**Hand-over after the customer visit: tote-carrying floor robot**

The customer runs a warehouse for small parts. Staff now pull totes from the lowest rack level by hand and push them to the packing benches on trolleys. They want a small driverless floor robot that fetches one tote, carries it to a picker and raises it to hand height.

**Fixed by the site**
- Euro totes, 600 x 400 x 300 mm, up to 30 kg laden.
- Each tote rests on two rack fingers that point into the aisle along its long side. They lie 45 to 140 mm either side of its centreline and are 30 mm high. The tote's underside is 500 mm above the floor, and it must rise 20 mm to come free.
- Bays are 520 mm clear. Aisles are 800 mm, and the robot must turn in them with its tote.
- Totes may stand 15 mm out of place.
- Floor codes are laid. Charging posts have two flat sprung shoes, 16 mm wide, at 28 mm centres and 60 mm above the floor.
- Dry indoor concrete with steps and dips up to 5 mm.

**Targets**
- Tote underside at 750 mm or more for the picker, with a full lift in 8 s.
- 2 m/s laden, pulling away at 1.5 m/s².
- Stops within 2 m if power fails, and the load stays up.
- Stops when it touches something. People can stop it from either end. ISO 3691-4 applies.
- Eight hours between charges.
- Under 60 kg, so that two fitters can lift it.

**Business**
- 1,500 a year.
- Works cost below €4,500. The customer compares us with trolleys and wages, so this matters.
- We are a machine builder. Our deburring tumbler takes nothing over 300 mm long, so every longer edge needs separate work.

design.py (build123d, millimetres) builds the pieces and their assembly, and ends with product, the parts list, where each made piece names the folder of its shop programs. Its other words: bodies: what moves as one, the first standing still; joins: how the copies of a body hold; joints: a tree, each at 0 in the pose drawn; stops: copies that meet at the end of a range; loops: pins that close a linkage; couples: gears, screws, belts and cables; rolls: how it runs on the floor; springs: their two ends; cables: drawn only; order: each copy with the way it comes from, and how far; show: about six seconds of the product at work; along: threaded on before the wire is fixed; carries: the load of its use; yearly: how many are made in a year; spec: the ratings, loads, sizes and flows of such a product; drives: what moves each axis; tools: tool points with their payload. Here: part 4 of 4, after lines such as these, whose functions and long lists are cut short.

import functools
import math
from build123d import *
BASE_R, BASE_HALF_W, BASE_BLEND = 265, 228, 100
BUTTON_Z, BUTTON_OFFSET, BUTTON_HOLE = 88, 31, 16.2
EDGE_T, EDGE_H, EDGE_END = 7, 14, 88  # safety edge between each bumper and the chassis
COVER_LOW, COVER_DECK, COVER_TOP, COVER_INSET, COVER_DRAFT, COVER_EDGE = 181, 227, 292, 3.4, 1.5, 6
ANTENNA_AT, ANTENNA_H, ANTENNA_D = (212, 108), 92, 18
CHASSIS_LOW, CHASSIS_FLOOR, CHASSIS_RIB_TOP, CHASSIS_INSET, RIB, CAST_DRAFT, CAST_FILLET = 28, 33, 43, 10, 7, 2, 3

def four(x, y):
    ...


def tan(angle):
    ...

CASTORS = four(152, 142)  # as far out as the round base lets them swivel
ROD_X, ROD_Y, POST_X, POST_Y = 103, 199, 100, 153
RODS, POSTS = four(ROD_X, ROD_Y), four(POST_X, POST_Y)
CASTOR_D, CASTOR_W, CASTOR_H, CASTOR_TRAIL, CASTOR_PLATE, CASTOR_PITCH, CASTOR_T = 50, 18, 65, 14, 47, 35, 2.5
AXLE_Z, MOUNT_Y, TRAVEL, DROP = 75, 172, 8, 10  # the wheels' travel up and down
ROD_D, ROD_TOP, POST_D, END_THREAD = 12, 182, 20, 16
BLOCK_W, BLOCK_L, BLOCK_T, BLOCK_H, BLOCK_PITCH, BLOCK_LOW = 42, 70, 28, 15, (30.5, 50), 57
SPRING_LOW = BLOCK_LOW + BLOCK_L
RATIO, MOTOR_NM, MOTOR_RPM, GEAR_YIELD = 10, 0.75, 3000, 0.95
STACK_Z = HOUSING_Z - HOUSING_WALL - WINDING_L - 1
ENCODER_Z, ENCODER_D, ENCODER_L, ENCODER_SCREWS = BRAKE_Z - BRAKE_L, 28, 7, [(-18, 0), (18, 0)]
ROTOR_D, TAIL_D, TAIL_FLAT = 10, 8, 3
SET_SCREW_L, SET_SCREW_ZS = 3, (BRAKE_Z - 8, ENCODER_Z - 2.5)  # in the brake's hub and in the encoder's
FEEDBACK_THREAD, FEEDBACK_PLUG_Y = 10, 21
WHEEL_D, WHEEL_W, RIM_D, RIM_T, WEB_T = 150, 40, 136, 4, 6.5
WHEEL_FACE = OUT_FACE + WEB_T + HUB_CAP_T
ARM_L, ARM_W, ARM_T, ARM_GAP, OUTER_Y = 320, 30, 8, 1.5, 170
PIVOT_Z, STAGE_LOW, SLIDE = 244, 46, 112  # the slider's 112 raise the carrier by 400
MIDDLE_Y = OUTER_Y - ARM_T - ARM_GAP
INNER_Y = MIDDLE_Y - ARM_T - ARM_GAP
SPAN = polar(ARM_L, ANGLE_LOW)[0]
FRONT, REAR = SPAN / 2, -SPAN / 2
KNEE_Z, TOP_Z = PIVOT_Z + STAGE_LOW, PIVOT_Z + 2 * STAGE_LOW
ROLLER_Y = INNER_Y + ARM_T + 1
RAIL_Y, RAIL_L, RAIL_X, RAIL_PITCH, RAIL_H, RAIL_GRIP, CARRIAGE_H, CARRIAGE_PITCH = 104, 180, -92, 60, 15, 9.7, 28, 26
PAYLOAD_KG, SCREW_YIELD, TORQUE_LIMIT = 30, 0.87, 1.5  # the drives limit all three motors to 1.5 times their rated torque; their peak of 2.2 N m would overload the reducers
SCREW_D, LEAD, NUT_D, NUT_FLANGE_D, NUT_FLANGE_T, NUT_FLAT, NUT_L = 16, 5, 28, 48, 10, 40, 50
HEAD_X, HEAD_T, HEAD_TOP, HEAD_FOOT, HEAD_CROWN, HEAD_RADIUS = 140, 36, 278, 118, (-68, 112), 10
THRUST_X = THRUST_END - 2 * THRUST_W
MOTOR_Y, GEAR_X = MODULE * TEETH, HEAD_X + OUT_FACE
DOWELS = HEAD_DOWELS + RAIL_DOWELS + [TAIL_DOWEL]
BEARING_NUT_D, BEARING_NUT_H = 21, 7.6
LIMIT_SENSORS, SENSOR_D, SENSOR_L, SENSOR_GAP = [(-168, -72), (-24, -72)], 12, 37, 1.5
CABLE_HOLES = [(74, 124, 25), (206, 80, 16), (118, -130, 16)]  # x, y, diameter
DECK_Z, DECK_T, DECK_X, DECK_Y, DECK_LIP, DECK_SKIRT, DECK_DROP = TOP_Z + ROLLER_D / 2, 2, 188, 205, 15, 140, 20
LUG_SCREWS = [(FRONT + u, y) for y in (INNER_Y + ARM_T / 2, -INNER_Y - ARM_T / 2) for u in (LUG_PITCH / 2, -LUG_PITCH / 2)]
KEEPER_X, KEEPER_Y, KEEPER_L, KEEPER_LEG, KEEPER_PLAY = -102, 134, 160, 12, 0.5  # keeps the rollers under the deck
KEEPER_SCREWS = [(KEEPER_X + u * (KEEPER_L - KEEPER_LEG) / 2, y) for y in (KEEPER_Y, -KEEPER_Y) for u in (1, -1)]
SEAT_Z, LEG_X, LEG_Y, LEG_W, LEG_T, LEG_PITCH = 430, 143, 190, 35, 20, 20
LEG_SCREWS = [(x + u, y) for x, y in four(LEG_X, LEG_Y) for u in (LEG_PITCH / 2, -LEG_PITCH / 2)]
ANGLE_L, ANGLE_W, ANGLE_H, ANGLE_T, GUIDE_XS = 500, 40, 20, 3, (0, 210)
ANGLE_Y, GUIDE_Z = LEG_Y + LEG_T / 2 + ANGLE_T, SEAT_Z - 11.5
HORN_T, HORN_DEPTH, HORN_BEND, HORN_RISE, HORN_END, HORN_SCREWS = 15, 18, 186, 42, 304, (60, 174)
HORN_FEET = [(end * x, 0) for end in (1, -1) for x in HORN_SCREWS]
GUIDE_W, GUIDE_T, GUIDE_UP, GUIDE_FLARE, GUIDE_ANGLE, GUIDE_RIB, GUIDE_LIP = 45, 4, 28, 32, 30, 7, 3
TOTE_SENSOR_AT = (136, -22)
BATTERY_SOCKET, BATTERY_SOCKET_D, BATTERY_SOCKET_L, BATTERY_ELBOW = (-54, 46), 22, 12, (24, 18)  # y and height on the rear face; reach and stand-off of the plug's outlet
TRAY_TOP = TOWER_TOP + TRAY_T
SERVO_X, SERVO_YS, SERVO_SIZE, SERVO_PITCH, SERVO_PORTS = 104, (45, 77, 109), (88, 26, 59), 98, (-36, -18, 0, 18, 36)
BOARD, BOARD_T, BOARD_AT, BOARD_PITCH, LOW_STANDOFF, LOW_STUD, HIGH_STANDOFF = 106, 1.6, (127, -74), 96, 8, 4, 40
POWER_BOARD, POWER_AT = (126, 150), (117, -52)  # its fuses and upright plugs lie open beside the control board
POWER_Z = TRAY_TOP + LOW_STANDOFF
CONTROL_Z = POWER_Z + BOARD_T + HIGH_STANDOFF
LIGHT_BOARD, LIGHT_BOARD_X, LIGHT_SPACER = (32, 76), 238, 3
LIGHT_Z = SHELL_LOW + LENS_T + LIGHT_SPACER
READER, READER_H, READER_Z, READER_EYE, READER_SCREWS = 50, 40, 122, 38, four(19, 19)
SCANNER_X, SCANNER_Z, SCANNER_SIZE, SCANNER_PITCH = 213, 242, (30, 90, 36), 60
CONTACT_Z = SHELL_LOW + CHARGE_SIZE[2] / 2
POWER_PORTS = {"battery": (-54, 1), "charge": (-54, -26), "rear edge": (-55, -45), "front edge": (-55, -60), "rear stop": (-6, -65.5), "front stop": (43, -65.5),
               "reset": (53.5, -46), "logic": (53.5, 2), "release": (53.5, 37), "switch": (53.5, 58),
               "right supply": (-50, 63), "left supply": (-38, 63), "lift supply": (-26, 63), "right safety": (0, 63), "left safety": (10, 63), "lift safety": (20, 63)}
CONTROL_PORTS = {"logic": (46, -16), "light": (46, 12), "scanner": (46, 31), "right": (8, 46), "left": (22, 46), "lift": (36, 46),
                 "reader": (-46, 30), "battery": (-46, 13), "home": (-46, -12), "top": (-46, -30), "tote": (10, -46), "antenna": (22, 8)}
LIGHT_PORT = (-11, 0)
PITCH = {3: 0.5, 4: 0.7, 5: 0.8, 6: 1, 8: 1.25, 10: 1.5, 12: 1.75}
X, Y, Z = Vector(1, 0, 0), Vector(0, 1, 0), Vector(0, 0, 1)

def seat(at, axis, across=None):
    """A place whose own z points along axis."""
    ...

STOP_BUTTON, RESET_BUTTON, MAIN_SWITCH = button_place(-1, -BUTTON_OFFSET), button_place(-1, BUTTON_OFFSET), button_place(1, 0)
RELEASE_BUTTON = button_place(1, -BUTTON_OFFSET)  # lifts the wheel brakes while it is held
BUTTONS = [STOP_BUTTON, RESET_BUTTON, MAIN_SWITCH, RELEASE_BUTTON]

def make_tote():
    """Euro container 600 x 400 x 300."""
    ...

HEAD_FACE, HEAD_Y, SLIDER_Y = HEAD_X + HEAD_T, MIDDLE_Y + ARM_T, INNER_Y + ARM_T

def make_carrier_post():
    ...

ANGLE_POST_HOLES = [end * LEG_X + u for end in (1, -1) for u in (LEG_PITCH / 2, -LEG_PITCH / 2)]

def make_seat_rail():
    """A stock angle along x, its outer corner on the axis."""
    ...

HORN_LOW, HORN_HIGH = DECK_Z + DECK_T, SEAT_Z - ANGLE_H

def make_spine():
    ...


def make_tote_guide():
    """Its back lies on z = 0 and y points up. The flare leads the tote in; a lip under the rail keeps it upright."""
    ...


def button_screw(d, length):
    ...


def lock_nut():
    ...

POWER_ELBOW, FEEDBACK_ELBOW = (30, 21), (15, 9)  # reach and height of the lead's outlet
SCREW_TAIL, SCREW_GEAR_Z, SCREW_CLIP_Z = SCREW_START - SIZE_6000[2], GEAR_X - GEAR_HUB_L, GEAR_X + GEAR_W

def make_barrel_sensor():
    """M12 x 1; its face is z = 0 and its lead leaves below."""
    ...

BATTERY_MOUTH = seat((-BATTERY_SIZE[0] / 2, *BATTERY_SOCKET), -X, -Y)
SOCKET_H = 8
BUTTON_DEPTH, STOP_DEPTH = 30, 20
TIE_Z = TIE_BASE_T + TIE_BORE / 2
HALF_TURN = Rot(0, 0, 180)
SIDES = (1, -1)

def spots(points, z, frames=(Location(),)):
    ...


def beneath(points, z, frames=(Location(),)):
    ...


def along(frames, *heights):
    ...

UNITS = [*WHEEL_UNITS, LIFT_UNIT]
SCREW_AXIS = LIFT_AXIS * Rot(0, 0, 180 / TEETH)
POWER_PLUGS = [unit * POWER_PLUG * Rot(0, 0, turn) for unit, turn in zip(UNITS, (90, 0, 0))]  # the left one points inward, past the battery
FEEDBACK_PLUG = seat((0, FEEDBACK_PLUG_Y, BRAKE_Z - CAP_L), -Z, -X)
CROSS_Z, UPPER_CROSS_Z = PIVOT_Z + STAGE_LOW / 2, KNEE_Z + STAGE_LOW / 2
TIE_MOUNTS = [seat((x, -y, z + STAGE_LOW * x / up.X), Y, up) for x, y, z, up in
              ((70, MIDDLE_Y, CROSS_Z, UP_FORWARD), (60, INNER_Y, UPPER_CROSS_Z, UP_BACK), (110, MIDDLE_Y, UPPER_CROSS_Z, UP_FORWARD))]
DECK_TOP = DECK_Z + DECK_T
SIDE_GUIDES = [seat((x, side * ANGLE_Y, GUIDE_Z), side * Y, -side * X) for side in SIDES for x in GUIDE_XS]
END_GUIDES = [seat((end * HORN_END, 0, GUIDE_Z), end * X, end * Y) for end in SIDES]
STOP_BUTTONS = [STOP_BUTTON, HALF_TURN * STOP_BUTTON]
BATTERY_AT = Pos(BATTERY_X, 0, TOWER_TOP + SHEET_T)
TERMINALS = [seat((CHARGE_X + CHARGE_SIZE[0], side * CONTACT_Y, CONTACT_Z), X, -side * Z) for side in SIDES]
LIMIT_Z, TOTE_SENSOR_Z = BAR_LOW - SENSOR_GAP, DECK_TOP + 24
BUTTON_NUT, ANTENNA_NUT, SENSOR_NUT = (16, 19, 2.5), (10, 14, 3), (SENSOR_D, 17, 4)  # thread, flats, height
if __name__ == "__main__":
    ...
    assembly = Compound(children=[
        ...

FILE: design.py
        *[at * button_screw(4, 10) for at in spots(LUG_SCREWS + KEEPER_SCREWS, DECK_TOP)],  # Deck screw
        *[at * make_carrier_post() for at in spots(four(LEG_X, LEG_Y), DECK_TOP)],  # Carrier post
        seat((0, HORN_T / 2, 0), -Y, X) * make_spine(),  # Spine-1
        *[at * button_screw(5, 12) for at in beneath(LEG_SCREWS + HORN_FEET, DECK_Z)],  # Carrier screw
        *[turn * Pos(0, ANGLE_Y, SEAT_Z) * Rot(180, 0, 0) * make_seat_rail() for turn in (Location(), HALF_TURN)],  # Seat rail
        *[seat((x, side * ANGLE_Y, GUIDE_Z), side * Y) * button_screw(5, 16) for side in SIDES for x in ANGLE_POST_HOLES],  # Seat rail screw
        *[at * make_tote_guide() for at in SIDE_GUIDES + END_GUIDES],  # Tote guide
        *[at * button_screw(5, 16) for at in along(SIDE_GUIDES, GUIDE_T)],  # Side guide screw
        *[at * Pos(0, 0, -ANGLE_T) * Rot(180, 0, 0) * lock_nut() for at in SIDE_GUIDES],  # Guide nut
        *[at * button_screw(5, 12) for at in along(END_GUIDES, GUIDE_T)],  # End guide screw
        Pos(*TOTE_SENSOR_AT, TOTE_SENSOR_Z) * make_barrel_sensor(),  # Tote sensor-1
        Pos(0, 0, SEAT_Z) * make_tote(),  # Tote-1
    ])


# ================================================================ Pieces
def made(folder, material, finish, **more):
    return {"folder": folder, "material": material, "finish": finish, **more}


def bought(name, material, finish, grams, threads=(), **more):
    return {"bought": name, "material": material, "finish": finish, "grams": grams, **({"threads": list(threads)} if threads else {}), **more}


def threads(male, d, pitch, points, start, end):
    return [{"male": male, "d": d, "pitch": pitch, "from": [x, y, start], "to": [x, y, end]} for x, y in points]

def set_screw_thread(z):
    return [{"male": False, "d": 3, "pitch": PITCH[3], "from": [0, TAIL_FLAT, z], "to": [0, TAIL_FLAT + SET_SCREW_L, z]}]


def panel_nut(d, flats, high, grams):
    return bought(f"thin panel nut M{d}x1, hexagon {flats}, {high} thick, brass", "brass", "nickel", grams, threads(False, d, 1, MIDDLE, 0, high))


MIDDLE = [(0, 0)]
BLUE, BLACK, PAINT, PALE = "#0a84e6 plastic", "#16171a plastic", "#1b1c1f paint", "#e4e6ea paint"
ALU, STEEL, PLATE = "aluminium 6061-T6", "alloy steel 42CrMo4", "structural steel S355"
CASTOR = "low-profile swivel castor, top plate 47 x 47, 50 x 18 antistatic polyurethane, offset 14, 65 high, 50 kg"  # the castors drain the chassis' static charge to the floor
GEAR_SET = "planetary reducer set 10:1, ring 64 square, module 0.4, 12 N m, sun with knurled shank"
MOTOR = "frameless brushless servo motor 50 x 25, 48 V 240 W, 0.75 N m at 3000 rpm, 6 A, with thermistor"
WHEEL_BRAKE = "spring-applied brake 0.5 N m, 24 V 7 W, for a square hub 12, 56 x 29"  # both stop the robot with 140 N, which lifts no castor
LIFT_BRAKE = "spring-applied brake 1 N m, 24 V 9 W, for a square hub 12, 56 x 29"  # the laden lift needs 0.44 N m
ENCODER = "absolute kit encoder, 17 bits, multi-turn without battery, BiSS-C, 5 V, bore 8 with set screw"
GUIDE = "profile rail and carriage 15, standard, 180 long, 11.4 kN"
BALL_SCREW = "ball screw and nut 16 x 5, thread 350 long, 13.5 kN"
THRUST = "angular contact ball bearing 7201 B, 12 x 32 x 10, sealed"
STOP = "emergency stop switch for a 16 mm hole, 20 deep, 30 mm mushroom, 2 NC contacts 3 A, with plug-on lead"
# Every screw is bought with a locking patch
SCREWS = {
    "ISO4762 M3x8": ["Reader screw", "Socket screw"], "ISO4762 M3x35": ["Brake screw"], "ISO4762 M4x12": ["Camera arm screw", "Retainer screw"], "ISO4762 M4x16": ["Rail screw"],
    "ISO4762 M4x20": ["Carriage screw"], "ISO4762 M4x25": ["Light screw"], "ISO4762 M4x40": ["Charge block screw"], "ISO4762 M5x12": ["Castor screw"], "ISO4762 M5x16": ["Tail screw"],
    "ISO4762 M5x20": ["Mount screw", "Ball nut screw"], "ISO4762 M5x90": ["Tie screw"], "ISO4762 M6x12": ["Strap screw", "Tray screw"],
    "ISO4762 M6x16": ["Lift base screw"], "ISO4762 M6x25": ["Post screw"], "ISO7380 M3x6": ["Encoder screw", "Hub cap screw", "Servo screw", "Board screw", "Hood screw"],
    "ISO7380 M4x8": ["Cover screw", "Scanner screw"], "ISO7380 M4x10": ["Deck screw"], "ISO7380 M4x30": ["Shell screw"], "ISO7380 M5x12": ["Carrier screw", "End guide screw"],
    "ISO7380 M5x16": ["Seat rail screw", "Side guide screw"], "ISO7380 M5x20": ["Bush screw"], "ISO7380 M6x16": ["Rod screw", "Knee screw"], "ISO10642 M5x12": ["Flange screw"], "ISO10642 M5x35": ["Contact screw"],
    "ISO10642 M6x16": ["Shaft screw"], "ISO10642 M6x20": ["Foot screw"], "ISO4026 M3x3": ["Hub set screw"], "ISO7040 M5": ["Contact nut", "Guide nut"], "ISO7040 M12": ["Centre nut"],
    "ISO7089 M12": ["Centre washer"], "ISO2338 5x10": ["Dowel"], "INSERT M4x8": ["Shell insert"],
}
BEARINGS = {"Output bearing": "BEARING 6005", "Rotor bearing": "BEARING 6900", "Tail bearing": "BEARING 6000", "Roller bearing": "BEARING 6000"}

PIECES = {
    "Chassis": made("chassis", "aluminium A356", PAINT),
    "Guide rod": made("guide_rod", "hardened shaft steel", "steel"),
    "Post": made("post", ALU, "aluminium"),
    "Stop washer": made("stop_washer", "rubber NBR", "black rubber"),
    "Spring guide": made("spring_guide", "acetal (POM)", "white plastic"),
    "Wheel spring": made("wheel_spring", "spring steel", "zinc steel"),
    "Top plate": made("top_plate", ALU, "aluminium"),
    "Wheel bracket": made("wheel_bracket", ALU, "aluminium"),
    "Bearing nose": made("bearing_nose", ALU, "aluminium"),
    "Output shaft": made("output_shaft", STEEL, "steel"),
    "Output spacer": made("output_spacer", "mild steel S235", "steel"),
    "Motor housing": made("motor_housing", "aluminium 6063-T6", "aluminium"),
    "Rotor shaft": made("rotor_shaft", STEEL, "steel"),
    "End shield": made("end_shield", "steel C45", "steel"),
    "Motor cap": made("motor_cap", "aluminium A380", "aluminium"),
    "Wheel hub": made("wheel_hub", "aluminium A356", "aluminium"),
    "Tread": made("tread", "TPU", "#2a2c30 rubber"),
    "Hub cap": made("hub_cap", "aluminium 5052-H32", PALE),
    "Camera arm": made("camera_arm", "aluminium 5052-H32", "aluminium"),
    "Battery tray": made("battery_tray", "aluminium 5052-H32", "aluminium"),
    "Battery strap": made("battery_strap", "galvanised steel DX51D", "zinc steel"),
    "Electronics tray": made("electronics_tray", "aluminium 5052-H32", "aluminium"),
    "Power board": made("power_board", "FR4", "green"),
    "Control board": made("control_board", "FR4", "green"),
    "Light board": made("light_board", "FR4", "white"),
    "Light lens": made("light_lens", "acrylic", "white plastic"),
    "Charge block": made("charge_block", "phenolic laminate", BLACK),
    "Charge contact": made("charge_contact", "copper", "nickel"),
    "Front shell": made("front_shell", "PC-ABS V0", BLUE),
    "Rear shell": made("rear_shell", "PC-ABS V0", BLUE),
    "Front panel": made("front_panel", "PC-ABS V0", BLACK),
    "Bumper": made("bumper", "rubber EPDM", "black rubber"),
    "Front cover": made("front_cover", "PC-ABS V0", BLACK),
    "Rear cover": made("rear_cover", "PC-ABS V0", BLACK),
    "Window": made("window", "PC", "#2b2226 plastic"),
    "Lift base": made("lift_base", ALU, PAINT),
    "Slider": made("slider", ALU, PAINT),
    "Lift head": made("lift_head", ALU, PAINT),
    "Tail block": made("tail_block", ALU, "aluminium"),
    "Stop tube": made("stop_tube", ALU, "aluminium"),
    "Bearing retainer": made("bearing_retainer", PLATE, "zinc steel"),
    "Drive gear": made("drive_gear", STEEL, "steel"),
    "Screw gear": made("screw_gear", STEEL, "steel"),
    "Screw hood": made("screw_hood", "steel DC01", PAINT),
    "Scanner bracket": made("scanner_bracket", "aluminium 5052-H32", "aluminium"),
    "Cranked arm": made("cranked_arm", PLATE, "#4b4d55 paint"),
    "Straight arm": made("straight_arm", PLATE, PAINT),
    "Pivot pin": made("pivot_pin", "case-hardening steel 16MnCr5", "steel"),
    "Centre pin": made("centre_pin", STEEL, "blackened steel"),
    "Long shaft": made("long_shaft", STEEL, "blackened steel"),
    "Cross shaft": made("cross_shaft", STEEL, "blackened steel"),
    "Roller shaft": made("roller_shaft", STEEL, "blackened steel"),
    "Roller": made("roller", "stainless steel 303", "stainless steel"),
    "Deck": made("deck", PLATE, PAINT),
    "Deck lug": made("deck_lug", PLATE, PAINT),
    "Keeper": made("keeper", ALU, "black anodised aluminium"),
    "Carrier post": made("carrier_post", ALU, PAINT),
    "Seat rail": made("seat_rail", "aluminium 6063-T6", PAINT),
    "Spine": made("spine", ALU, PAINT),
    "Tote guide": made("tote_guide", "PA6-GF30", BLACK),

    **{name: {"bought": size} for size, names in SCREWS.items() for name in names},
    **{f"{name} {ring}": {"bought": size} for name, size in BEARINGS.items() for ring in ("inner", "outer")},
    "Thrust bearing inner": bought(THRUST, "bearing steel", "steel", 12),
    "Thrust bearing outer": bought(THRUST, "bearing steel", "steel", 25),
    "Castor plate": bought(CASTOR, "steel", "zinc steel", 65),
    "Castor fork": bought(CASTOR, "steel", "zinc steel", 75),
    "Castor wheel": bought(CASTOR, "antistatic polyurethane on antistatic nylon", "dark grey plastic", 40),
    "Linear bush": bought("housed linear ball bush 12, long, block 42 x 70 x 28, 657 N", "aluminium", "aluminium", 205, threads(False, 5, PITCH[5], four(BLOCK_PITCH[0] / 2, BLOCK_PITCH[1] / 2), 0, 12)),
    "Shaft seal": bought("rotary shaft seal 30 x 47 x 7, type A, nbr", "rubber NBR", "black rubber", 11),
    "Output circlip": bought("shaft circlip DIN 471 25 x 1.2, groove 23.9 x 1.3", "spring steel", "blackened steel", 1.9, flexible=True),
    "Pin circlip": bought("shaft circlip DIN 471 12 x 1, groove 11.5 x 1.1", "spring steel", "blackened steel", 0.5, flexible=True),
    **{name: bought("shaft circlip DIN 471 10 x 1, groove 9.6 x 1.1", "spring steel", "blackened steel", 0.35, flexible=True) for name in ("Screw circlip", "Roller circlip")},
    # The reducer's teeth are left out, and its planets are one piece with their carrier
    "Ring gear": bought(GEAR_SET, "steel", "blackened steel", 195),
    "Planet carrier": bought(GEAR_SET, "steel", "steel", 150),
    "Sun gear": bought(GEAR_SET, "steel", "steel", 5),
    "Stator": bought(MOTOR, "laminated silicon steel and copper", "copper", 270),
    "Rotor": bought(MOTOR, "steel ring with neodymium magnets", "nickel", 95),
    **{f"{name} body": bought(size, "steel", "zinc steel", 305, threads(False, 3, PITCH[3], ENCODER_SCREWS, ENCODER_Z, ENCODER_Z + 6)) for name, size in (("Brake", WHEEL_BRAKE), ("Lift brake", LIFT_BRAKE))},
    **{f"{name} disc": bought(size, "friction lining", "dark grey plastic", 12) for name, size in (("Brake", WHEEL_BRAKE), ("Lift brake", LIFT_BRAKE))},
    "Brake hub": bought("square hub 12 x 12 long for a spring-applied brake, bore 8 with flat, tapped M3", "steel", "steel", 8, set_screw_thread(SET_SCREW_ZS[0])),
    "Encoder case": bought(ENCODER, "PC", "black plastic", 5),
    "Encoder disc": bought(ENCODER, "aluminium", "aluminium", 2, set_screw_thread(SET_SCREW_ZS[1])),
    "Wave washer": bought("wave spring washer for bearing 608, 21.6 x 17.8 x 0.3, 30 N", "spring steel", "steel", 0.28, flexible=True),
    **{f"{motor} motor plug": bought("circular connector M12 L, 5 poles 16 A continuous, angled socket with wiring chamber and flange 28 x 28, and plug", "zinc alloy", "nickel", 55) for motor in ("Wheel", "Lift")},
    "Feedback plug": bought("circular connector M8 A, 12 poles 1 A, socket with M10x1 fixing thread and elbow plug", "brass", "nickel", 14, threads(True, FEEDBACK_THREAD, 1, MIDDLE, -4, 0)),
    "Profile rail": bought(GUIDE, "bearing steel", "steel", 260),
    "Carriage": bought(GUIDE, "bearing steel", "steel", 180, threads(False, 4, PITCH[4], four(CARRIAGE_PITCH / 2, CARRIAGE_PITCH / 2), CARRIAGE_H - 5, CARRIAGE_H)),
    "Ball screw": bought(BALL_SCREW, "bearing steel", "steel", 540, threads(True, 12, 1, MIDDLE, HEAD_FACE - 2, SCREW_GEAR_Z)),
    "Ball nut": bought(BALL_SCREW, "bearing steel", "steel", 220),
    "Bearing nut": bought("self-locking slotted bearing nut GUK M12x1, 21 x 7.6", "steel", "zinc steel", 10, threads(False, 12, 1, MIDDLE, 0, BEARING_NUT_H)),
    "Key": bought("parallel key DIN6885 A 3 x 3 x 12, steel C45", "steel C45", "steel", 0.8),
    "Buffer": bought("polyurethane stop buffer 15 x 15 M4, 95 Shore A, one stud 10 mm", "polyurethane rubber", "black rubber", 7, threads(True, 4, PITCH[4], MIDDLE, -10, 0)),
    "Pivot bush": bought("flanged composite bush 12 x 14 x 9, flange 20", "mild steel strip with sintered bronze and PTFE lining", "tin-plated steel", 4),
    "Centre bush": bought("flanged composite bush 18 x 20 x 12, flange 26", "mild steel strip with sintered bronze and PTFE lining", "tin-plated steel", 7),
    "Base pin": bought("shoulder screw 12 x 25, M10, ISO 7379, 12.9", "alloy steel 12.9", "blackened steel", 44.6, threads(True, 10, PITCH[10], MIDDLE, -16, -3)),
    "Knee washer": bought("heavy washer DIN 7349 M6, 17 x 3, zinc steel", "steel", "zinc steel", 4.6),
    "Roller shim": bought("shim ring 10 x 16 x 1, steel, DIN 988", "steel strip, cold rolled", "steel", 1),
    "Limit sensor": bought("inductive proximity sensor M12x1 x 37, 24 V PNP, 4 mm on aluminium", "brass", "nickel", 20, threads(True, SENSOR_D, 1, MIDDLE, -SENSOR_L, 0)),
    "Tote sensor": bought("diffuse photoelectric sensor M12x1 x 37, 24 V PNP, 100 mm", "brass", "nickel", 20, threads(True, SENSOR_D, 1, MIDDLE, -SENSOR_L, 0)),
    "Sensor nut": panel_nut(*SENSOR_NUT, 4.6),
    "Button nut": panel_nut(*BUTTON_NUT, 2.4),
    "Antenna nut": panel_nut(*ANTENNA_NUT, 2.3),
    "Battery": bought("LiFePO4 battery pack 48 V 15 Ah, 40 A, with 40 A fuse, BMS on CAN, thermistor and keyed socket", "steel case", "dark grey paint", 7200),
    "Battery plug": bought("keyed elbow battery plug, 2 poles 50 A and 3 signal poles", "PA6", "black plastic", 35),
    "Safety edge": bought("self-adhesive safety edge 14 x 7, 640 long, 2 normally closed channels 24 V 0.1 A, with lead", "rubber EPDM", "black rubber", 55, flexible=True),
    "Servo drive": bought("servo drive 48 V, 8 A, 20 A peak, CAN, BiSS-C input, two-channel safe torque off, brake pair looped through", "aluminium", "black paint", 170),
    "Code reader": bought("floor code camera with ring light, 24 V 3 W, RS-485", "aluminium", "black paint", 150, threads(False, 3, PITCH[3], READER_SCREWS, 0, 6.5)),
    "Obstacle scanner": bought("solid-state obstacle scanner, 24 V 3 W, 4 m", "aluminium", "black paint", 130, threads(False, 4, PITCH[4], [(side * SCANNER_PITCH / 2, 0) for side in SIDES], 0, 8)),
    "Antenna": bought("Wi-Fi rod antenna 2.4 and 5 GHz, stud M10x1", "ABS", BLACK, 35, threads(True, 10, 1, MIDDLE, -12, 0)),
    "Stop button body": bought(STOP, "PA6", "#e8a414 plastic", 10, threads(True, 16, 1, MIDDLE, -11, 0)),
    "Stop button head": bought(STOP, "PA6", "#d2301e plastic", 6),
    "Reset button": bought("momentary push switch for a 16 mm hole, blue LED 24 V, 3 A", "stainless steel", "#2f55ff plastic", 14, threads(True, 16, 1, MIDDLE, -15, 0)),
    "Main switch": bought("latching push switch for a 16 mm hole, 60 V DC 3 A", "stainless steel", "stainless steel", 14, threads(True, 16, 1, MIDDLE, -15, 0)),
    "Brake release button": bought("momentary push switch for a 16 mm hole, 24 V 3 A", "stainless steel", "black plastic", 14, threads(True, 16, 1, MIDDLE, -15, 0)),
    "Short standoff": bought("brass hexagon spacer M3 x 8 with 4 mm stud", "brass", "brass", 1.6, threads(True, 3, PITCH[3], MIDDLE, -LOW_STUD, 0) + threads(False, 3, PITCH[3], MIDDLE, LOW_STANDOFF - 6, LOW_STANDOFF)),
    "Long standoff": bought("brass hexagon spacer M3 x 40 with 6 mm stud", "brass", "brass", 8.8, threads(True, 3, PITCH[3], MIDDLE, -6, 0) + threads(False, 3, PITCH[3], MIDDLE, HIGH_STANDOFF - 6, HIGH_STANDOFF)),
    "Light spacer": bought("round spacer M4 x 3, bore 4.2, outside 8, nylon", "PA6", "white plastic", 0.13),
    "Large grommet": bought("cable grommet for a 25 mm hole in 6 mm plate, bore 21", "rubber CR", "black rubber", 2.6),
    "Small grommet": bought("cable grommet for a 16 mm hole in 6 mm plate, bore 12", "rubber CR", "black rubber", 1.6),
    "Bumper collar": bought("flanged compression limiter for M4, 7 x 2.5, flange 10 x 1", "steel", "zinc steel", 1),
    "Foam pad": bought("self-adhesive EPDM foam pad 30 x 30 x 3", "foam", "black rubber", 0.4),
    "Tie mount": bought("self-adhesive mount 13 x 13 with its nylon strap 2.5 wide, for a 3 mm cable", "PA6", BLACK, 0.5),
    "Ring terminal": bought("tinned copper cable lug M5, 6 mm2", "copper", "tin", 2),
    "Tote": bought("Euro container 600 x 400 x 300", "PP", "#0a78f0 plastic", 2400, prop=True),
}


# ================================================================ Bodies, joins and joints
def some(name, *numbers):
    return [f"{name}-{n}" for n in numbers]


def lot(name, count, which=1):
    """The copies of one set, where each set has count of them."""
    return some(name, *range(count * (which - 1) + 1, count * which + 1))


def sets(counts, which):
    return [copy for name, count in counts.items() for copy in lot(name, count, which)]


def pairs(first, second, how):
    return [[a, b, how] for a, b in zip(first, second)]


def brake(part, n):
    return f"Brake {part}-{n}" if n in WHEEL_SIDES else f"Lift brake {part}-1"


MOTOR_CASE = {"Bearing nose": 1, "Output bearing outer": 2, "Shaft seal": 1, "Ring gear": 1, "Motor housing": 1, "Stator": 1, "Rotor bearing outer": 2, "End shield": 1, "Brake screw": 3, "Socket screw": 4,
              "Encoder case": 1, "Encoder screw": 2, "Motor cap": 1, "Tie screw": 4, "Wave washer": 1, "Feedback plug": 1, "Mount screw": 4}
MOTOR_ROTOR = {"Rotor shaft": 1, "Rotor": 1, "Sun gear": 1, "Rotor bearing inner": 2, "Brake hub": 1, "Hub set screw": 2, "Encoder disc": 1}
MOTOR_OUTPUT = {"Output shaft": 1, "Output bearing inner": 2, "Output spacer": 1, "Output circlip": 1, "Planet carrier": 1, "Flange screw": 6}
WHEEL_SLIDE = {"Wheel motor plug": 1, "Brake body": 1, "Wheel bracket": 1, "Linear bush": 2, "Bush screw": 8}
WHEEL = {"Wheel hub": 1, "Tread": 1, "Hub cap": 1, "Hub cap screw": 4}
CARRIER = {"Deck": 1, "Deck lug": 2, "Keeper": 2, "Deck screw": 8, "Carrier post": 4, "Spine": 1, "Carrier screw": 12, "Seat rail": 2, "Seat rail screw": 8, "Tote guide": 6,
           "Side guide screw": 4, "Guide nut": 4, "End guide screw": 2, "Tote sensor": 1, "Tote": 1}
WHEEL_SIDES = {1: "left", 2: "right"}

BODIES = {
    "base": ["Chassis-1"],
    **{f"{side} unit": sets(MOTOR_CASE | WHEEL_SLIDE, n) + some("Spring guide", n, n + 2) + some("Stop washer", n + 4, n + 6) for n, side in WHEEL_SIDES.items()},
    **{f"{side} wheel": sets(MOTOR_OUTPUT | WHEEL, n) for n, side in WHEEL_SIDES.items()},
    **{f"{side} rotor": [*sets(MOTOR_ROTOR, n), brake("disc", n)] for n, side in {**WHEEL_SIDES, 3: "lift"}.items()},
    **{f"castor fork {n}": [f"Castor fork-{n}"] for n in (1, 2, 3, 4)},
    **{f"castor wheel {n}": [f"Castor wheel-{n}"] for n in (1, 2, 3, 4)},
    "drive gear": [*sets(MOTOR_OUTPUT, 3), "Drive gear-1"],
    "screw": ["Ball screw-1", "Screw gear-1", "Key-1", "Bearing nut-1", "Tail bearing inner-1", *lot("Thrust bearing inner", 2), *lot("Screw circlip", 2)],
    "slider": ["Slider-1", "Ball nut-1", *lot("Ball nut screw", 4), *lot("Carriage", 2), *lot("Carriage screw", 8), *some("Buffer", 3, 4), *some("Base pin", 3, 4)],
    "cranked arms": ["Long shaft-1", *sets({"Cranked arm": 2, "Pivot bush": 2, "Centre bush": 2, "Knee washer": 2, "Knee screw": 2}, 1)],
    "lower arms": ["Cross shaft-1", *some("Pivot bush", 3, 4), "Tie mount-1", *sets({"Straight arm": 2, "Shaft screw": 2, "Centre pin": 2, "Centre washer": 2, "Centre nut": 2}, 1)],
    "upper arms": [*some("Straight arm", 3, 4), "Cross shaft-2", *some("Shaft screw", 3, 4), *lot("Pivot pin", 2), *lot("Pin circlip", 2), *some("Pivot bush", 5, 6), "Tie mount-3"],
    "roller arms": [*some("Straight arm", 5, 6), "Roller shaft-1", *some("Pivot bush", 7, 8, 9, 10), "Tie mount-2", *sets({"Roller shim": 2, "Roller bearing inner": 2, "Roller circlip": 2}, 1)],
    **{f"{side} roller": sets({"Roller": 1, "Roller bearing outer": 1}, n) for n, side in WHEEL_SIDES.items()},
    "carrier": [*sets(CARRIER, 1), *some("Pivot bush", 11, 12), *some("Sensor nut", 5, 6)],
}

JOINS = [
    *pairs(lot("Output bearing outer", 6), some("Bearing nose", 1, 1, 2, 2, 3, 3), "press"),
    *pairs(lot("Output bearing inner", 6), some("Output shaft", 1, 1, 2, 2, 3, 3), "press"),
    *pairs(lot("Shaft seal", 3), lot("Bearing nose", 3), "press"),
    *pairs(lot("Stator", 3), lot("Motor housing", 3), "glue"),
    *pairs(lot("Rotor", 3), lot("Rotor shaft", 3), "glue"),
    *pairs(lot("Sun gear", 3), lot("Rotor shaft", 3), "press"),
    *pairs(lot("Rotor bearing inner", 6), some("Rotor shaft", 1, 1, 2, 2, 3, 3), "press"),
    *pairs(lot("Tread", 2), lot("Wheel hub", 2), "overmould"),
    *pairs(lot("Pivot bush", 12), [*lot("Cranked arm", 2), *some("Straight arm", 1, 2, 3, 4, 5, 6, 5, 6), *lot("Deck lug", 2)], "press"),
    *pairs(lot("Centre bush", 2), lot("Cranked arm", 2), "press"),
    *pairs(lot("Pivot pin", 2), some("Straight arm", 3, 4), "press"),
    *pairs(some("Roller shaft", 1, 1), some("Straight arm", 5, 6), "press"),
    *pairs(lot("Roller bearing outer", 2), lot("Roller", 2), "glue"),  # anaerobic retaining compound, with activator
    ["Stop tube-1", "Lift head-1", "press"],
    *[[dowel, "Lift base-1", "press"] for dowel in lot("Dowel", len(DOWELS))],
    ["Battery plug-1", "Battery-1", "press"],
    *pairs(lot("Safety edge", 2), some("Chassis", 1, 1), "glue"),
    *pairs(["Large grommet-1", *lot("Small grommet", 2)], some("Lift base", 1, 1, 1), "snap"),
    *pairs(lot("Spring guide", 4), some("Linear bush", 1, 4, 2, 3), "rests"),
    *pairs(lot("Stop washer", 4, 2), lot("Spring guide", 4), "rests"),
    *pairs(lot("Shell insert", 10), [f"{name}-1" for name in ("Front shell", "Rear shell", "Front panel", "Rear shell", "Front panel") for _ in SIDES], "press"),  # pressed in hot; the knurl, 5.4 across, melts into the 5.0 hole and is left out
    *pairs(lot("Foam pad", 2), some("Battery strap", 1, 1), "glue"),
    *pairs(lot("Tie mount", 3), some("Straight arm", 2, 6, 4), "glue"),
    ["Window-1", "Front cover-1", "glue"],
    ["Tote-1", "Seat rail-1", "rests"], ["Tote-1", "Seat rail-2", "rests"],
]


def hinge(name, on, moves, at, axis, **more):
    return {"name": name, "type": "hinge", "on": on, "moves": moves, "at": list(at), "axis": list(axis), **more}


def slide(name, on, moves, at, axis, low, high):
    return {"name": name, "type": "slide", "on": on, "moves": moves, "at": list(at), "axis": list(axis), "range": [low, high]}


TRACK_Y = MOUNT_Y + WHEEL_FACE - WHEEL_W / 2
JOINTS = [
    *[slide(f"{side} suspension", "base", f"{side} unit", (0, y * ROD_Y, AXLE_Z), Z, -DROP, TRAVEL) for side, y in zip(WHEEL_SIDES.values(), SIDES)],
    *[hinge(f"{side} {part}", f"{side} unit", f"{side} {part}", (0, y * reach, AXLE_Z), Y) for side, y in zip(WHEEL_SIDES.values(), SIDES) for part, reach in (("wheel", TRACK_Y), ("rotor", MOUNT_Y + STACK_Z))],
    *[hinge(f"castor swivel {n}", "base", f"castor fork {n}", (x, y, CASTOR_H), Z) for n, (x, y) in enumerate(CASTORS, 1)],
    *[hinge(f"castor roll {n}", f"castor fork {n}", f"castor wheel {n}", (x - CASTOR_TRAIL, y, CASTOR_D / 2), Y) for n, (x, y) in enumerate(CASTORS, 1)],
    slide("lift", "base", "slider", (REAR, 0, PIVOT_Z), X, 0, SLIDE),
    hinge("screw", "base", "screw", (THRUST_X, 0, PIVOT_Z), X),
    hinge("drive gear", "base", "drive gear", (GEAR_X, MOTOR_Y, PIVOT_Z), X),
    hinge("lift rotor", "base", "lift rotor", (HEAD_X + STACK_Z, MOTOR_Y, PIVOT_Z), X),
    hinge("front pivot", "base", "cranked arms", (FRONT, 0, PIVOT_Z), Y),
    hinge("slider pivot", "slider", "lower arms", (REAR, 0, PIVOT_Z), Y),
    hinge("rear knee", "cranked arms", "upper arms", (REAR, 0, KNEE_Z), Y),
    hinge("front knee", "lower arms", "roller arms", (FRONT, 0, KNEE_Z), Y),
    hinge("deck pivot", "upper arms", "carrier", (FRONT, 0, TOP_Z), Y),
    *[hinge(f"{side} roller", "roller arms", f"{side} roller", (REAR, y * ROLLER_Y, TOP_Z), Y) for side, y in zip(WHEEL_SIDES.values(), SIDES)],
]
LOOPS = [
    {"between": ["cranked arms", "lower arms"], "at": [0, OUTER_Y, CROSS_Z], "axis": [0, 1, 0]},
    {"between": ["upper arms", "roller arms"], "at": [0, MIDDLE_Y, UPPER_CROSS_Z], "axis": [0, 1, 0]},
    # The load goes from the deck into the two rollers; the keepers' slots only stop the deck from lifting off
    {"between": ["carrier", "roller arms"], "type": "slot", "at": [REAR, KEEPER_Y, TOP_Z], "axis": [0, 1, 0], "along": [1, 0, 0]},
]
COUPLES = [
    *[{"follows": f"{side} rotor", "drive": f"{side} wheel", "ratio": RATIO, "between": [f"Sun gear-{n}", f"Planet carrier-{n}"], "unit": True} for n, side in WHEEL_SIDES.items()],
    {"follows": "screw", "drive": "lift", "ratio": -360 / LEAD, "between": ["Ball screw-1", "Ball nut-1"], "unit": True},
    {"follows": "drive gear", "drive": "screw", "ratio": -1, "between": ["Drive gear-1", "Screw gear-1"]},
    {"follows": "lift rotor", "drive": "drive gear", "ratio": RATIO, "between": ["Sun gear-3", "Planet carrier-3"], "unit": True},
]
STOPS = [
    *[{"joint": f"{side} suspension", "at": TRAVEL, "between": [f"Stop washer-{n + 4}", f"Top plate-{n}"]} for n, side in WHEEL_SIDES.items()],
    {"joint": "left suspension", "at": -DROP, "between": ["Linear bush-1", "Stop washer-1"]},
    {"joint": "right suspension", "at": -DROP, "between": ["Linear bush-4", "Stop washer-2"]},
    {"joint": "lift", "at": 0, "between": ["Cross shaft-1", "Buffer-1"]},
    {"joint": "lift", "at": SLIDE, "between": ["Slider-1", "Stop tube-1"]},
]
SPRINGS = [{"copy": f"Wheel spring-{n}", "from": ["left unit" if y > 0 else "right unit", [x, y, SPRING_LOW]], "to": ["base", [x, y, ROD_TOP]]} for n, (x, y) in enumerate(RODS, 1)]

OUTPUT_NM, OUTPUT_RPM = RATIO * GEAR_YIELD * MOTOR_NM, MOTOR_RPM / RATIO
OUTPUT_PEAK_NM = TORQUE_LIMIT * OUTPUT_NM
PULL_PER_NM = 2000 * math.pi / LEAD * SCREW_YIELD
DRIVES = [
    *[{"joint": f"{side} wheel", "by": [f"Stator-{n}", f"Rotor-{n}"], "rated": round(OUTPUT_NM, 1), "peak": round(OUTPUT_PEAK_NM, 1), "speed": 6 * OUTPUT_RPM, "brake": True} for n, side in WHEEL_SIDES.items()],
    {"joint": "lift", "by": ["Stator-3", "Rotor-3"], "rated": round(OUTPUT_NM * PULL_PER_NM, -2), "peak": round(OUTPUT_PEAK_NM * PULL_PER_NM, -2), "speed": OUTPUT_RPM * LEAD / 60, "brake": True},
]


# ================================================================ Order of assembly
def put(copies, way=Z, travel=40):
    return {"put": [copies] if isinstance(copies, str) else copies, "from": [round(v, 4) for v in way], "travel": travel}


def first(copy):
    return {"put": [copy] if isinstance(copy, str) else copy}


def group(name, *steps):
    return {"group": name, "steps": list(steps)}


def rings(name, n):
    return [f"{name} outer-{n}", f"{name} inner-{n}"]


def from_both_sides(name, left, travel=40):
    return [put(f"{name}-{left}", Y, travel), put(f"{name}-{left + 1}", -Y, travel)]


def way_of(place):
    return Plane(place).z_dir


def gearmotor_steps(n):
    out = way_of(UNITS[n - 1])
    return [
        group(f"rotor {n}", first(f"Rotor shaft-{n}"), put(f"Rotor-{n}", -out, 100), put(f"Sun gear-{n}", out), put(rings("Rotor bearing", 2 * n - 1), out), put(rings("Rotor bearing", 2 * n), -out, 60)),
        group(f"motor {n}", first(f"Motor housing-{n}"), put(f"Stator-{n}", -out, 60), put(f"@rotor {n}", -out, 80), put(f"Wave washer-{n}", -out, 60), put(f"End shield-{n}", -out, 60),
              put(f"Brake hub-{n}", -out), put(f"Hub set screw-{2 * n - 1}"), put([brake("body", n), brake("disc", n)], -out, 50), put(lot("Brake screw", 3, n), -out),
              put([f"Encoder case-{n}", f"Encoder disc-{n}"], -out), put(lot("Encoder screw", 2, n), -out), put(f"Hub set screw-{2 * n}"),
              put(f"Wheel motor plug-{n}" if n in WHEEL_SIDES else "Lift motor plug-1"), put(lot("Socket screw", 4, n))),
        group(f"gearmotor {n}", first(f"Bearing nose-{n}"), put(rings("Output bearing", 2 * n - 1), -out), put(f"Output spacer-{n}", out), put(rings("Output bearing", 2 * n), out), put(f"Shaft seal-{n}", out), put(f"Output shaft-{n}", out, 70),
              put(f"Output circlip-{n}", -out), put([f"Ring gear-{n}", f"Planet carrier-{n}"], -out), put(f"@motor {n}", -out), put(f"Motor cap-{n}", -out, 50), put(lot("Tie screw", 4, n), -out, 100),
              put(f"Feedback plug-{n}", -out)),
    ]


def wheel_unit_steps(n):
    out = way_of(UNITS[n - 1])
    return [
        *gearmotor_steps(n),
        group(f"wheel {n}", first(f"Wheel hub-{n}"), put(f"Tread-{n}", out, 50)),  # the tread is moulded onto the primed hub, not pushed on
        group(f"wheel unit {n}", first(f"Wheel bracket-{n}"), put(f"@gearmotor {n}", -out, 60), put(lot("Mount screw", 4, n), out), put(lot("Linear bush", 2, n), out), put(lot("Bush screw", 8, n), -out),
              put(f"@wheel {n}", out, 50), put(lot("Flange screw", 6, n), out), put(f"Hub cap-{n}", out), put(lot("Hub cap screw", 4, n), out)),
        put(f"@wheel unit {n}", Z, 190),
    ]


def bushed(name, copy, bushes, way):
    return group(name, first(copy), put(bushes, way))


BASE_STEPS = [
    first("Chassis-1"),
    *[put([f"Castor {part}-{n}" for part in ("plate", "fork", "wheel")], -Z, 60) for n in (1, 2, 3, 4)], put(lot("Castor screw", 16), -Z, 70),
    put(lot("Guide rod", 4) + lot("Post", 4)), put(lot("Foot screw", 8), -Z), put(lot("Stop washer", 4), Z, 150),
    *wheel_unit_steps(1), *wheel_unit_steps(2),
    put(lot("Spring guide", 4), Z, 60), put(lot("Stop washer", 4, 2)), put(lot("Wheel spring", 4), Z, 70), put(lot("Top plate", 2)), put(lot("Rod screw", 4)),
    group("code reader", first("Camera arm-1"), put("Code reader-1"), put(lot("Reader screw", 4), -Z)), put("@code reader", Z, 160), put(lot("Camera arm screw", 2), Z, 160),
    put("Electronics tray-1", X, 220), put(lot("Tray screw", 4), Z, 130), put(lot("Servo drive", 3), Z, 130), put(lot("Servo screw", 6), Z, 130),
    put(lot("Short standoff", 10), Z, 130), put("Power board-1", Z, 130), put(lot("Board screw", 10)[4:], Z, 130), put(lot("Long standoff", 4), Z, 130), put("Control board-1", Z, 80), put(lot("Board screw", 4), Z, 80),
    put("Light lens-1"), put(lot("Light spacer", 2)), put("Light board-1"), put(lot("Light screw", 2)),
    group("charge block", first("Charge block-1"), put(lot("Charge contact", 2), -X), put(lot("Contact screw", 2), -X), put(lot("Ring terminal", 2), X), put(lot("Contact nut", 2), X)),
    put("@charge block", Z, 150), put(lot("Charge block screw", 2), Z, 150), put("Safety edge-1", X, 200), put("Safety edge-2", -X, 200),
]
LIFT_STEPS = [
    *gearmotor_steps(3),
    group("lift head", first("Lift head-1"), put("Stop tube-1", -X), put(lot("Buffer", 2)), put(rings("Thrust bearing", 1), X), put(rings("Thrust bearing", 2), X), put("@gearmotor 3", -X, 60), put(lot("Mount screw", 4, 3), X, 50)),
    group("slider", first("Slider-1"), put(lot("Buffer", 2, 2))),
    group("scanner", first("Scanner bracket-1"), put("Obstacle scanner-1", X), put(lot("Scanner screw", 2), -X)),
    group("lift drive", first("Lift base-1"), put(lot("Dowel", 4)), put(["Large grommet-1", *lot("Small grommet", 2)]), put(lot("Profile rail", 2)), put(lot("Rail screw", 6)), put(lot("Carriage", 2), -X, 80), put(lot("Limit sensor", 2)), put(lot("Sensor nut", 2)), put(lot("Sensor nut", 2, 2), -Z),
          put("@slider"), put(lot("Carriage screw", 8), Z, 60), put("@lift head", Z, 100), put(lot("Lift base screw", 4), -Z),
          put(["Ball screw-1", "Ball nut-1"], -X, 420), put("Bearing nut-1", X), put("Bearing retainer-1", X), put(lot("Retainer screw", 4), X),
          put("Key-1", Plane(SCREW_AXIS).x_dir, 15), put("Screw gear-1", X), put("Screw circlip-1", X), put("Drive gear-1", X), put(lot("Flange screw", 6, 3), X),
          put(lot("Ball nut screw", 4), -X), put(rings("Tail bearing", 1), -X), put("Screw circlip-2", -X), put("Tail block-1", -X), put("Dowel-5", -Z), put(lot("Tail screw", 2), -Z),  # the nut's screws are tightened last, with the slider run up to the head
          put("Screw hood-1"), put(lot("Hood screw", 4)), put("@scanner", Z, 100), put(lot("Scanner screw", 2, 2), Z, 100)),
    put("@lift drive"), put(lot("Post screw", 4), Z, 100),
    group("front cover", first("Front cover-1"), put("Window-1", -X, 20), put("Antenna-1"), put("Antenna nut-1", -Z, 120)),
    put("@front cover", X, 270), put("Rear cover-1", -X, 270), put(lot("Cover screw", 8), Z, 110),
]
LINKAGE_STEPS = [
    *[bushed(f"arm {n}", f"Straight arm-{n}", some("Pivot bush", *bushes), way) for n, (bushes, way) in enumerate((([3], -Y), ([4], Y), ([5], Y), ([6], -Y), ([7, 9], Y), ([8, 10], -Y)), 1)],
    *[bushed(f"crank {n}", f"Cranked arm-{n}", [f"Pivot bush-{n}", f"Centre bush-{n}"], way) for n, way in ((1, -Y), (2, Y))],
    *[bushed(f"lug {n}", f"Deck lug-{n}", f"Pivot bush-{10 + n}", way) for n, way in ((1, Y), (2, -Y))],
    group("roller arms", first("@arm 5"), put(["Roller shaft-1", "Cross shaft-1"], -Y), put("Keeper-1", -Y, 330), put("Keeper-2", -Y, 60), put("@arm 6", -Y), put("Tie mount-2", Y), *from_both_sides("Roller shim", 1), put(rings("Roller bearing", 1), Y), put(rings("Roller bearing", 2), -Y),
          *from_both_sides("Roller circlip", 1), *from_both_sides("Roller", 1)),
    group("deck pivot", first("Cross shaft-2"), put("@lug 1", Y), put("@lug 2", -Y)),
    group("linkage", first("Deck-1"), put([*lot("Carrier post", 4), "Spine-1"]), put(lot("Carrier screw", 12), -Z), put(lot("Seat rail", 2)), put(lot("Seat rail screw", 4), Y), put(lot("Seat rail screw", 4, 2), -Y),
          *[step for n, way in ((1, Y), (2, -Y)) for step in (put(lot("Tote guide", 2, n), way), put(lot("Side guide screw", 2, n), way), put(lot("Guide nut", 2, n), -way))],
          *[step for n, way in ((1, X), (2, -X)) for step in (put(f"Tote guide-{4 + n}", way), put(f"End guide screw-{n}", way))],
          put("Tote sensor-1", Z, 50), put("Sensor nut-5"), put("Sensor nut-6", -Z), put("@deck pivot", -Z), put("@roller arms", -Z), put(lot("Deck screw", 8), Z, 90),
          put("@arm 3", Y), put("Long shaft-1", -Y, 380), put("@arm 4", -Y), *from_both_sides("Shaft screw", 3), put("Tie mount-3", Y), *from_both_sides("Pivot pin", 1), put("Pin circlip-1", -Y, 10), put("Pin circlip-2", Y, 10),
          put("@arm 1", Y), put("@arm 2", -Y), *from_both_sides("Shaft screw", 1), put("Tie mount-1", Y), put("@crank 1", Y), put("@crank 2", -Y), *from_both_sides("Knee washer", 1), *from_both_sides("Knee screw", 1),
          *from_both_sides("Centre pin", 1, 50), *[put(f"Centre {part}-{n}", way) for n, way in ((1, -Y), (2, Y)) for part in ("washer", "nut")]),
    put("@linkage", Z, 170), *from_both_sides("Base pin", 1, 50), *from_both_sides("Base pin", 3, 50),
]
# The battery goes in last and comes out first, on its tray, through the opening that the rear shell leaves
BATTERY_STEPS = [
    group("strap", first("Battery strap-1"), put(lot("Foam pad", 2), -Z, 100)), group("battery", first("Battery tray-1"), put("Battery-1"), put("@strap", Z, 100)),
    put("@battery", -X, 240), put(lot("Strap screw", 2), Z, 20), put("Battery plug-1", -X),
]
SHELL_STEPS = [
    group("front shell", first("Front shell-1"), put(some("Shell insert", 1, 2), -Z)),
    group("rear shell", first("Rear shell-1"), put(some("Shell insert", 3, 4, 7, 8), -Z), put(["Stop button body-2", "Stop button head-2"], way_of(STOP_BUTTONS[1])), put("Button nut-5", -way_of(STOP_BUTTONS[1]))),
    group("front panel", first("Front panel-1"), put(some("Shell insert", 5, 6, 9, 10), -Z), put(["Stop button body-1", "Stop button head-1"], way_of(STOP_BUTTON)), put("Reset button-1", way_of(RESET_BUTTON)),
          put("Main switch-1", way_of(MAIN_SWITCH)), put("Brake release button-1", way_of(RELEASE_BUTTON)), *[put(f"Button nut-{n}", -way_of(place)) for n, place in enumerate(BUTTONS, 1)]),
    # The panel's four leads have slack, and are plugged into the power board's front edges through the panel's opening
    put("@front shell", X, 280), put("@rear shell", -X, 280), put("@front panel", X, 120), put(lot("Bumper", 2), -Z), put(lot("Bumper collar", 10), -Z), put(lot("Shell screw", 10), -Z),
    put("Tote-1", Z, 80),
]


# ================================================================ Harness
def lead(d, finish, *corners):
    """A cable that runs straight from corner to corner and is bent round each. A corner's fourth item names its body, if that is not the base."""
    points, bodies = [Vector(*c[:3]) for c in corners], [c[3] if len(c) > 3 else "base" for c in corners]
    ways = [(b - a).normalized() for a, b in zip(points, points[1:])]
    stations = [(bodies[0], points[0], ways[0])]
    for body, point, before, after in zip(bodies[1:], points[1:], ways, ways[1:]):
        reach = BEND_RATIO * d * tan(before.get_angle(after) / 2)
        stations += [(body, point - before * reach, before), (body, point + after * reach, after)]
    stations.append((bodies[-1], points[-1], ways[-1]))
    apart = [s for s, on in zip(stations, stations[1:]) if (on[1] - s[1]).length > 2] + stations[-1:]
    return {"d": d, "finish": finish, "through": [[body, [round(v, 2) for v in at], [round(v, 3) for v in way]] for body, at, way in apart]}


def at_height(point, z, *body):
    return (point[0], point[1], z, *body)


def down_to(point, run):
    return [at_height(point, run), point]


def power_port(name, aside=0):
    return (POWER_AT[0] + POWER_PORTS[name][0], POWER_AT[1] + POWER_PORTS[name][1] + aside, POWER_Z + BOARD_T)


def to_power(name, run, aside=0):
    """The last two corners of a cable that comes down into an upright plug of the power board."""
    return down_to(power_port(name, aside), run)


def to_power_edge(name, dx=0, dy=0):
    """The same for a plug that lies at the board's edge."""
    x, y, z = power_port(name)
    return [(x + dx, y + dy, z + 4), (x, y, z + 4)]


def to_control(name, run):
    return down_to((BOARD_AT[0] + CONTROL_PORTS[name][0], BOARD_AT[1] + CONTROL_PORTS[name][1], CONTROL_Z + BOARD_T), run)


def to_servo(axis, socket, run):
    return down_to((SERVO_X + SERVO_PORTS[socket], SERVO_YS[AXES.index(axis)] - 3, TRAY_TOP + SERVO_SIZE[2] + SOCKET_H), run)


def up_from(place, run, body="base"):
    start = tuple(place.position)
    return [(*start, body), at_height(start, run, body)]


def behind(button, free, depth=BUTTON_DEPTH):
    return [tuple((button * Pos(0, 0, -depth - length)).position) for length in (0, free)]


def outlet(plug, elbow, free):
    return [tuple((plug * Pos(0, elbow[0] + length, elbow[1])).position) for length in (0, free)]


BEND_RATIO, AXES = 3.4, ["right", "left", "lift"]
MOTOR_SOCKET, FEEDBACK_SOCKET, SUPPLY_SOCKET, SAFETY_SOCKET, CAN_SOCKET = range(5)
RED, SHEATH, ORANGE, GREEN, VIOLET, GREY = "red rubber", "black rubber", "orange rubber", "green rubber", "purple rubber", "grey rubber"
FEEDBACK_ENDS = [unit * FEEDBACK_PLUG * Pos(0, *FEEDBACK_ELBOW) for unit in UNITS]
MOTOR_WAY, NOSE_WAY, ARM_WAY = CABLE_HOLES
RISER_X, UNDER_Z, OVER_Z, TIE_Y = -42, 52, 142, TIE_Z - INNER_Y  # the battery's leads run under its tray, rise in front of it and cross the right motor
BOW_Y = -95  # the tote sensor's lead lies in a bow on the lift base, which the rising arm draws straight
BATTERY_OUTLET = (BATTERY_AT * BATTERY_MOUTH * Pos(0, -BATTERY_ELBOW[0], BATTERY_ELBOW[1])).position
EDGE_LEAD = (EDGE_END, CHASSIS_INSET - BASE_HALF_W - EDGE_T / 2, CHASSIS_RIB_TOP - EDGE_H / 2)


def battery_lead(d, finish, top, end):
    (x, _, z), y = BATTERY_OUTLET, end[1]
    return lead(d, finish, (x, y, z), (x, y, UNDER_Z), (RISER_X, y, UNDER_Z), (RISER_X, y, top[2]), top, end)


def charge_lead(terminal, finish, aside, *corners):
    (x, y, z), (top, end) = (terminal * Pos(0, 21, 3.3)).position, to_power("charge", OVER_Z, aside)
    way = [(x, corners[0][1], z), *corners] if corners else [(x, end[1], z)]
    return lead(4.5, finish, (x, y, z), *way, (RISER_X, end[1], z), (RISER_X, end[1], OVER_Z), top, end)


def motor_lead(n, run):
    side = WHEEL_SIDES[n]
    start, corner = outlet(POWER_PLUGS[n - 1], POWER_ELBOW, 21)
    return lead(6, ORANGE, (*start, f"{side} unit"), (*corner, f"{side} unit"), at_height(corner, run, f"{side} unit"), *to_servo(side, MOTOR_SOCKET, run))


def edge_lead(name, end, run):
    """From the safety edge's right end, in past the wheel."""
    x, y, z = EDGE_LEAD
    return lead(3, SHEATH, (end * x, y, z), (end * (x - 11), y, z), (end * (x - 11), -159, z), (end * (x - 11), -159, run), *([] if end > 0 else [(45, -150, run)]), *to_power(name, run))


def on_arm(start_z, heading, x, body, lift=0):
    """Beside a right arm that rises from start_z toward the front (1) or the rear (-1)."""
    return (x, TIE_Y, start_z + STAGE_LOW * (0.5 + heading * x / SPAN) + lift, body)


def through_tie(n, body):
    return [(*(TIE_MOUNTS[n - 1] * Pos(x, 0, TIE_Z)).position, body) for x in (-18, 18)]


LIFT_OUTLET, REAR_STOP_LEAD = outlet(POWER_PLUGS[2], POWER_ELBOW, 25), (STOP_BUTTONS[1] * Pos(0, 7.5, 5 - STOP_DEPTH))
CABLES = [
    *[battery_lead(4.5, finish, *to_power("battery", OVER_Z, side * 3.6)) for side, finish in zip(SIDES, (RED, SHEATH))],

    battery_lead(3.5, VIOLET, *to_control("battery", OVER_Z + 10)),
    charge_lead(TERMINALS[0], SHEATH, 2.5, (-190, 53, CONTACT_Z), (-90, -75.5, CONTACT_Z)), charge_lead(TERMINALS[1], RED, -2.5),
    *[lead(5, RED, *to_power(f"{axis} supply", run)[::-1], *to_servo(axis, SUPPLY_SOCKET, run)) for axis, run in zip(AXES, (167, 173, 179))],
    *[lead(4, GREY, *to_power(f"{axis} safety", run)[::-1], *to_servo(axis, SAFETY_SOCKET, run)) for axis, run in zip(AXES, (164, 170, 176))],
    *[lead(3.5, VIOLET, *to_control(axis, run)[::-1], (148, 14, run), *to_servo(axis, CAN_SOCKET, run)) for axis, run in zip(AXES, (162, 168, 174))],
    motor_lead(1, 171), motor_lead(2, 171),
    *[lead(5, GREEN, *up_from(end, run, f"{side} unit"), *to_servo(side, FEEDBACK_SOCKET, run)) for end, side, run in zip(FEEDBACK_ENDS, WHEEL_SIDES.values(), (178, 178))],
    lead(6, ORANGE, *LIFT_OUTLET, (MOTOR_WAY[0] - 3, MOTOR_WAY[1] + 3, 220), (MOTOR_WAY[0] - 3, MOTOR_WAY[1] + 3, 180), *to_servo("lift", MOTOR_SOCKET, 161)),
    lead(5, GREEN, *up_from(FEEDBACK_ENDS[2], 300), (20, 118, 300), *[(MOTOR_WAY[0] + 3, MOTOR_WAY[1] - 4, z) for z in (232, 180)], *to_servo("lift", FEEDBACK_SOCKET, 160)),
    lead(3, SHEATH, *behind(STOP_BUTTON, 18, STOP_DEPTH), *to_power_edge("front stop", dy=-12)),
    lead(3, SHEATH, *up_from(REAR_STOP_LEAD, 179), (-60, -132, 179), at_height(to_power_edge("rear stop", dy=-22)[0], 150), *to_power_edge("rear stop", dy=-22)),
    edge_lead("front edge", 1, 122), edge_lead("rear edge", -1, 128),
    lead(3, SHEATH, *behind(RESET_BUTTON, 8), *to_power_edge("reset", 12)),
    lead(3, SHEATH, *behind(MAIN_SWITCH, 11), at_height(behind(MAIN_SWITCH, 11)[1], 112), (196, 40, 112), *to_power_edge("switch", 25)),
    lead(3, SHEATH, *behind(RELEASE_BUTTON, 9), (202, 40, BUTTON_Z), *to_power_edge("release", 31)),
    lead(4, SHEATH, *to_power_edge("logic", 26)[::-1], at_height(to_power_edge("logic", 26)[0], 156), *to_control("logic", 156)),
    lead(3, SHEATH, (LIGHT_BOARD_X + LIGHT_PORT[0], 0, LIGHT_Z - 3), (210, 0, LIGHT_Z - 3), (210, 0, 148), *to_control("light", 148)),
    lead(4, SHEATH, (READER / 2, -15, 150), (45, -15, 150), *to_control("reader", 150)),
    lead(4, SHEATH, *[(SCANNER_X + SCANNER_SIZE[0] / 2, SCANNER_SIZE[1] / 2 + out, SCANNER_Z) for out in (0, 17)], *[(NOSE_WAY[0] + 2, NOSE_WAY[1], z) for z in (222, 165)], *to_control("scanner", 165)),
    lead(2.5, SHEATH, *up_from(Pos(*ANTENNA_AT, COVER_TOP - 12), 255), *[(NOSE_WAY[0] - 3, NOSE_WAY[1], z) for z in (225, 176)], *to_control("antenna", 176)),
    lead(3, SHEATH, *up_from(Pos(*LIMIT_SENSORS[0], LIMIT_Z - SENSOR_L), 173), (-50, -60, 173), (-25, -60, 164), *to_control("home", 164)),
    lead(3, SHEATH, *up_from(Pos(*LIMIT_SENSORS[1], LIMIT_Z - SENSOR_L), 160), *to_control("top", 160)),
    lead(3, SHEATH, *to_control("tote", 155)[::-1], at_height(ARM_WAY, 175), at_height(ARM_WAY, 215), (ARM_WAY[0], BOW_Y, 215), (30, BOW_Y, 215), (30, -140, 215),
         on_arm(PIVOT_Z, 1, 30, "lower arms"), *through_tie(1, "lower arms"), on_arm(PIVOT_Z, 1, 135, "lower arms", -14), on_arm(KNEE_Z, -1, 135, "roller arms", 4), *through_tie(2, "roller arms"),
         on_arm(KNEE_Z, -1, -10, "roller arms", -10), on_arm(KNEE_Z, 1, -10, "upper arms", 16), on_arm(KNEE_Z, 1, 60, "upper arms", 4), *through_tie(3, "upper arms"),
         (130, -100, 330, "carrier"), (*TOTE_SENSOR_AT, 330, "carrier"), (*TOTE_SENSOR_AT, TOTE_SENSOR_Z - SENSOR_L, "carrier")),
]

product = {
    "name": "Tote-carrying floor robot with scissor lift",
    "yearly": 1500,
    "pieces": PIECES,
    "bodies": BODIES,
    "joins": JOINS,
    "joints": JOINTS,
    "loops": LOOPS,
    "couples": COUPLES,
    "stops": STOPS,
    "springs": SPRINGS,
    "drives": DRIVES,
    "rolls": {"along": [1, 0, 0], "wheels": [*[[f"{side} wheel", f"Tread-{n}"] for n, side in WHEEL_SIDES.items()], *[[f"castor roll {n}", f"Castor wheel-{n}"] for n in (1, 2, 3, 4)]]},
    "tools": [{"on": "Spine-1", "at": [0, 0, HORN_LOW + HORN_DEPTH], "payload_kg": PAYLOAD_KG}],  # the middle of the carrier, under the tote
    "carries": [{"on": lot("Seat rail", 2), "newtons": 10 * PAYLOAD_KG}],
    # Rails: 48 V 40 A from the battery, through its own 40 A fuse and its plug, which isolates the robot. The DC relay K3 feeds the drives, each through a 20 A fuse.
    #   24 V from the power board's 3 A converter, behind the main switch and through a 2.5 A fuse; battery or dock feeds it, so a flat robot wakes on the dock. 5 V 1 A and 3.3 V 0.6 A on the control board.
    # Wheel and lift motors (6 A, limited to 9 A): one servo drive each (8 A, 20 A peak); red 2 x 2.5 mm2 supply; the orange cable has 3 x 1 mm2 and the thermistor's pair.
    # Encoders (5 V) and brakes (24 V): the green cable. Each drive hangs on the CAN bus by a violet cable, and so does the battery's BMS, which reports charge and current.
    # Inside each gearmotor, short leads run from stator, brake and encoder to its two sockets; they are left out here
    # Stop circuit: both stop buttons and both safety edges lie in series in the coils of the force-guided relays K1 and K2, one channel each. When these drop, they take the 24 V off the
    #   drives' two safe-torque-off inputs and off all three brakes (grey cables), with no software between. Only the reset button picks them up again, and only if both have dropped.
    #   The drives stay on the battery, which takes the braking energy; above 56.5 V a chopper burns it in a resistor.
    # Brake release button: feeds the two wheel brakes while it is held, and never the lift's. With no power at all they slip at 140 N, so the robot can still be pushed.
    # Light board, code reader, obstacle scanner, antenna, home, top and tote sensors: a socket each on the control board, by black cables.
    # Charge contacts: dead until the control board has seen the dock's voltage and closes the DC relay K4; 15 A fuse, 2 x 6 mm2.
    "cables": CABLES,
    "order": BASE_STEPS + LIFT_STEPS + LINKAGE_STEPS + BATTERY_STEPS + SHELL_STEPS,
    "show": [
        {"move": {"roll": 500}, "seconds": 1.5},
        {"light": True, "seconds": 0.3},
        {"move": {"lift": SLIDE}, "seconds": 2},
        {"move": {"lift": 0}, "seconds": 1.5},
        {"move": {"roll": 0}, "seconds": 1.2},
    ],
    "spec": {"grams": 50000, "size": [650, 460, None], "volts": 48, "run_hours": 8},
}
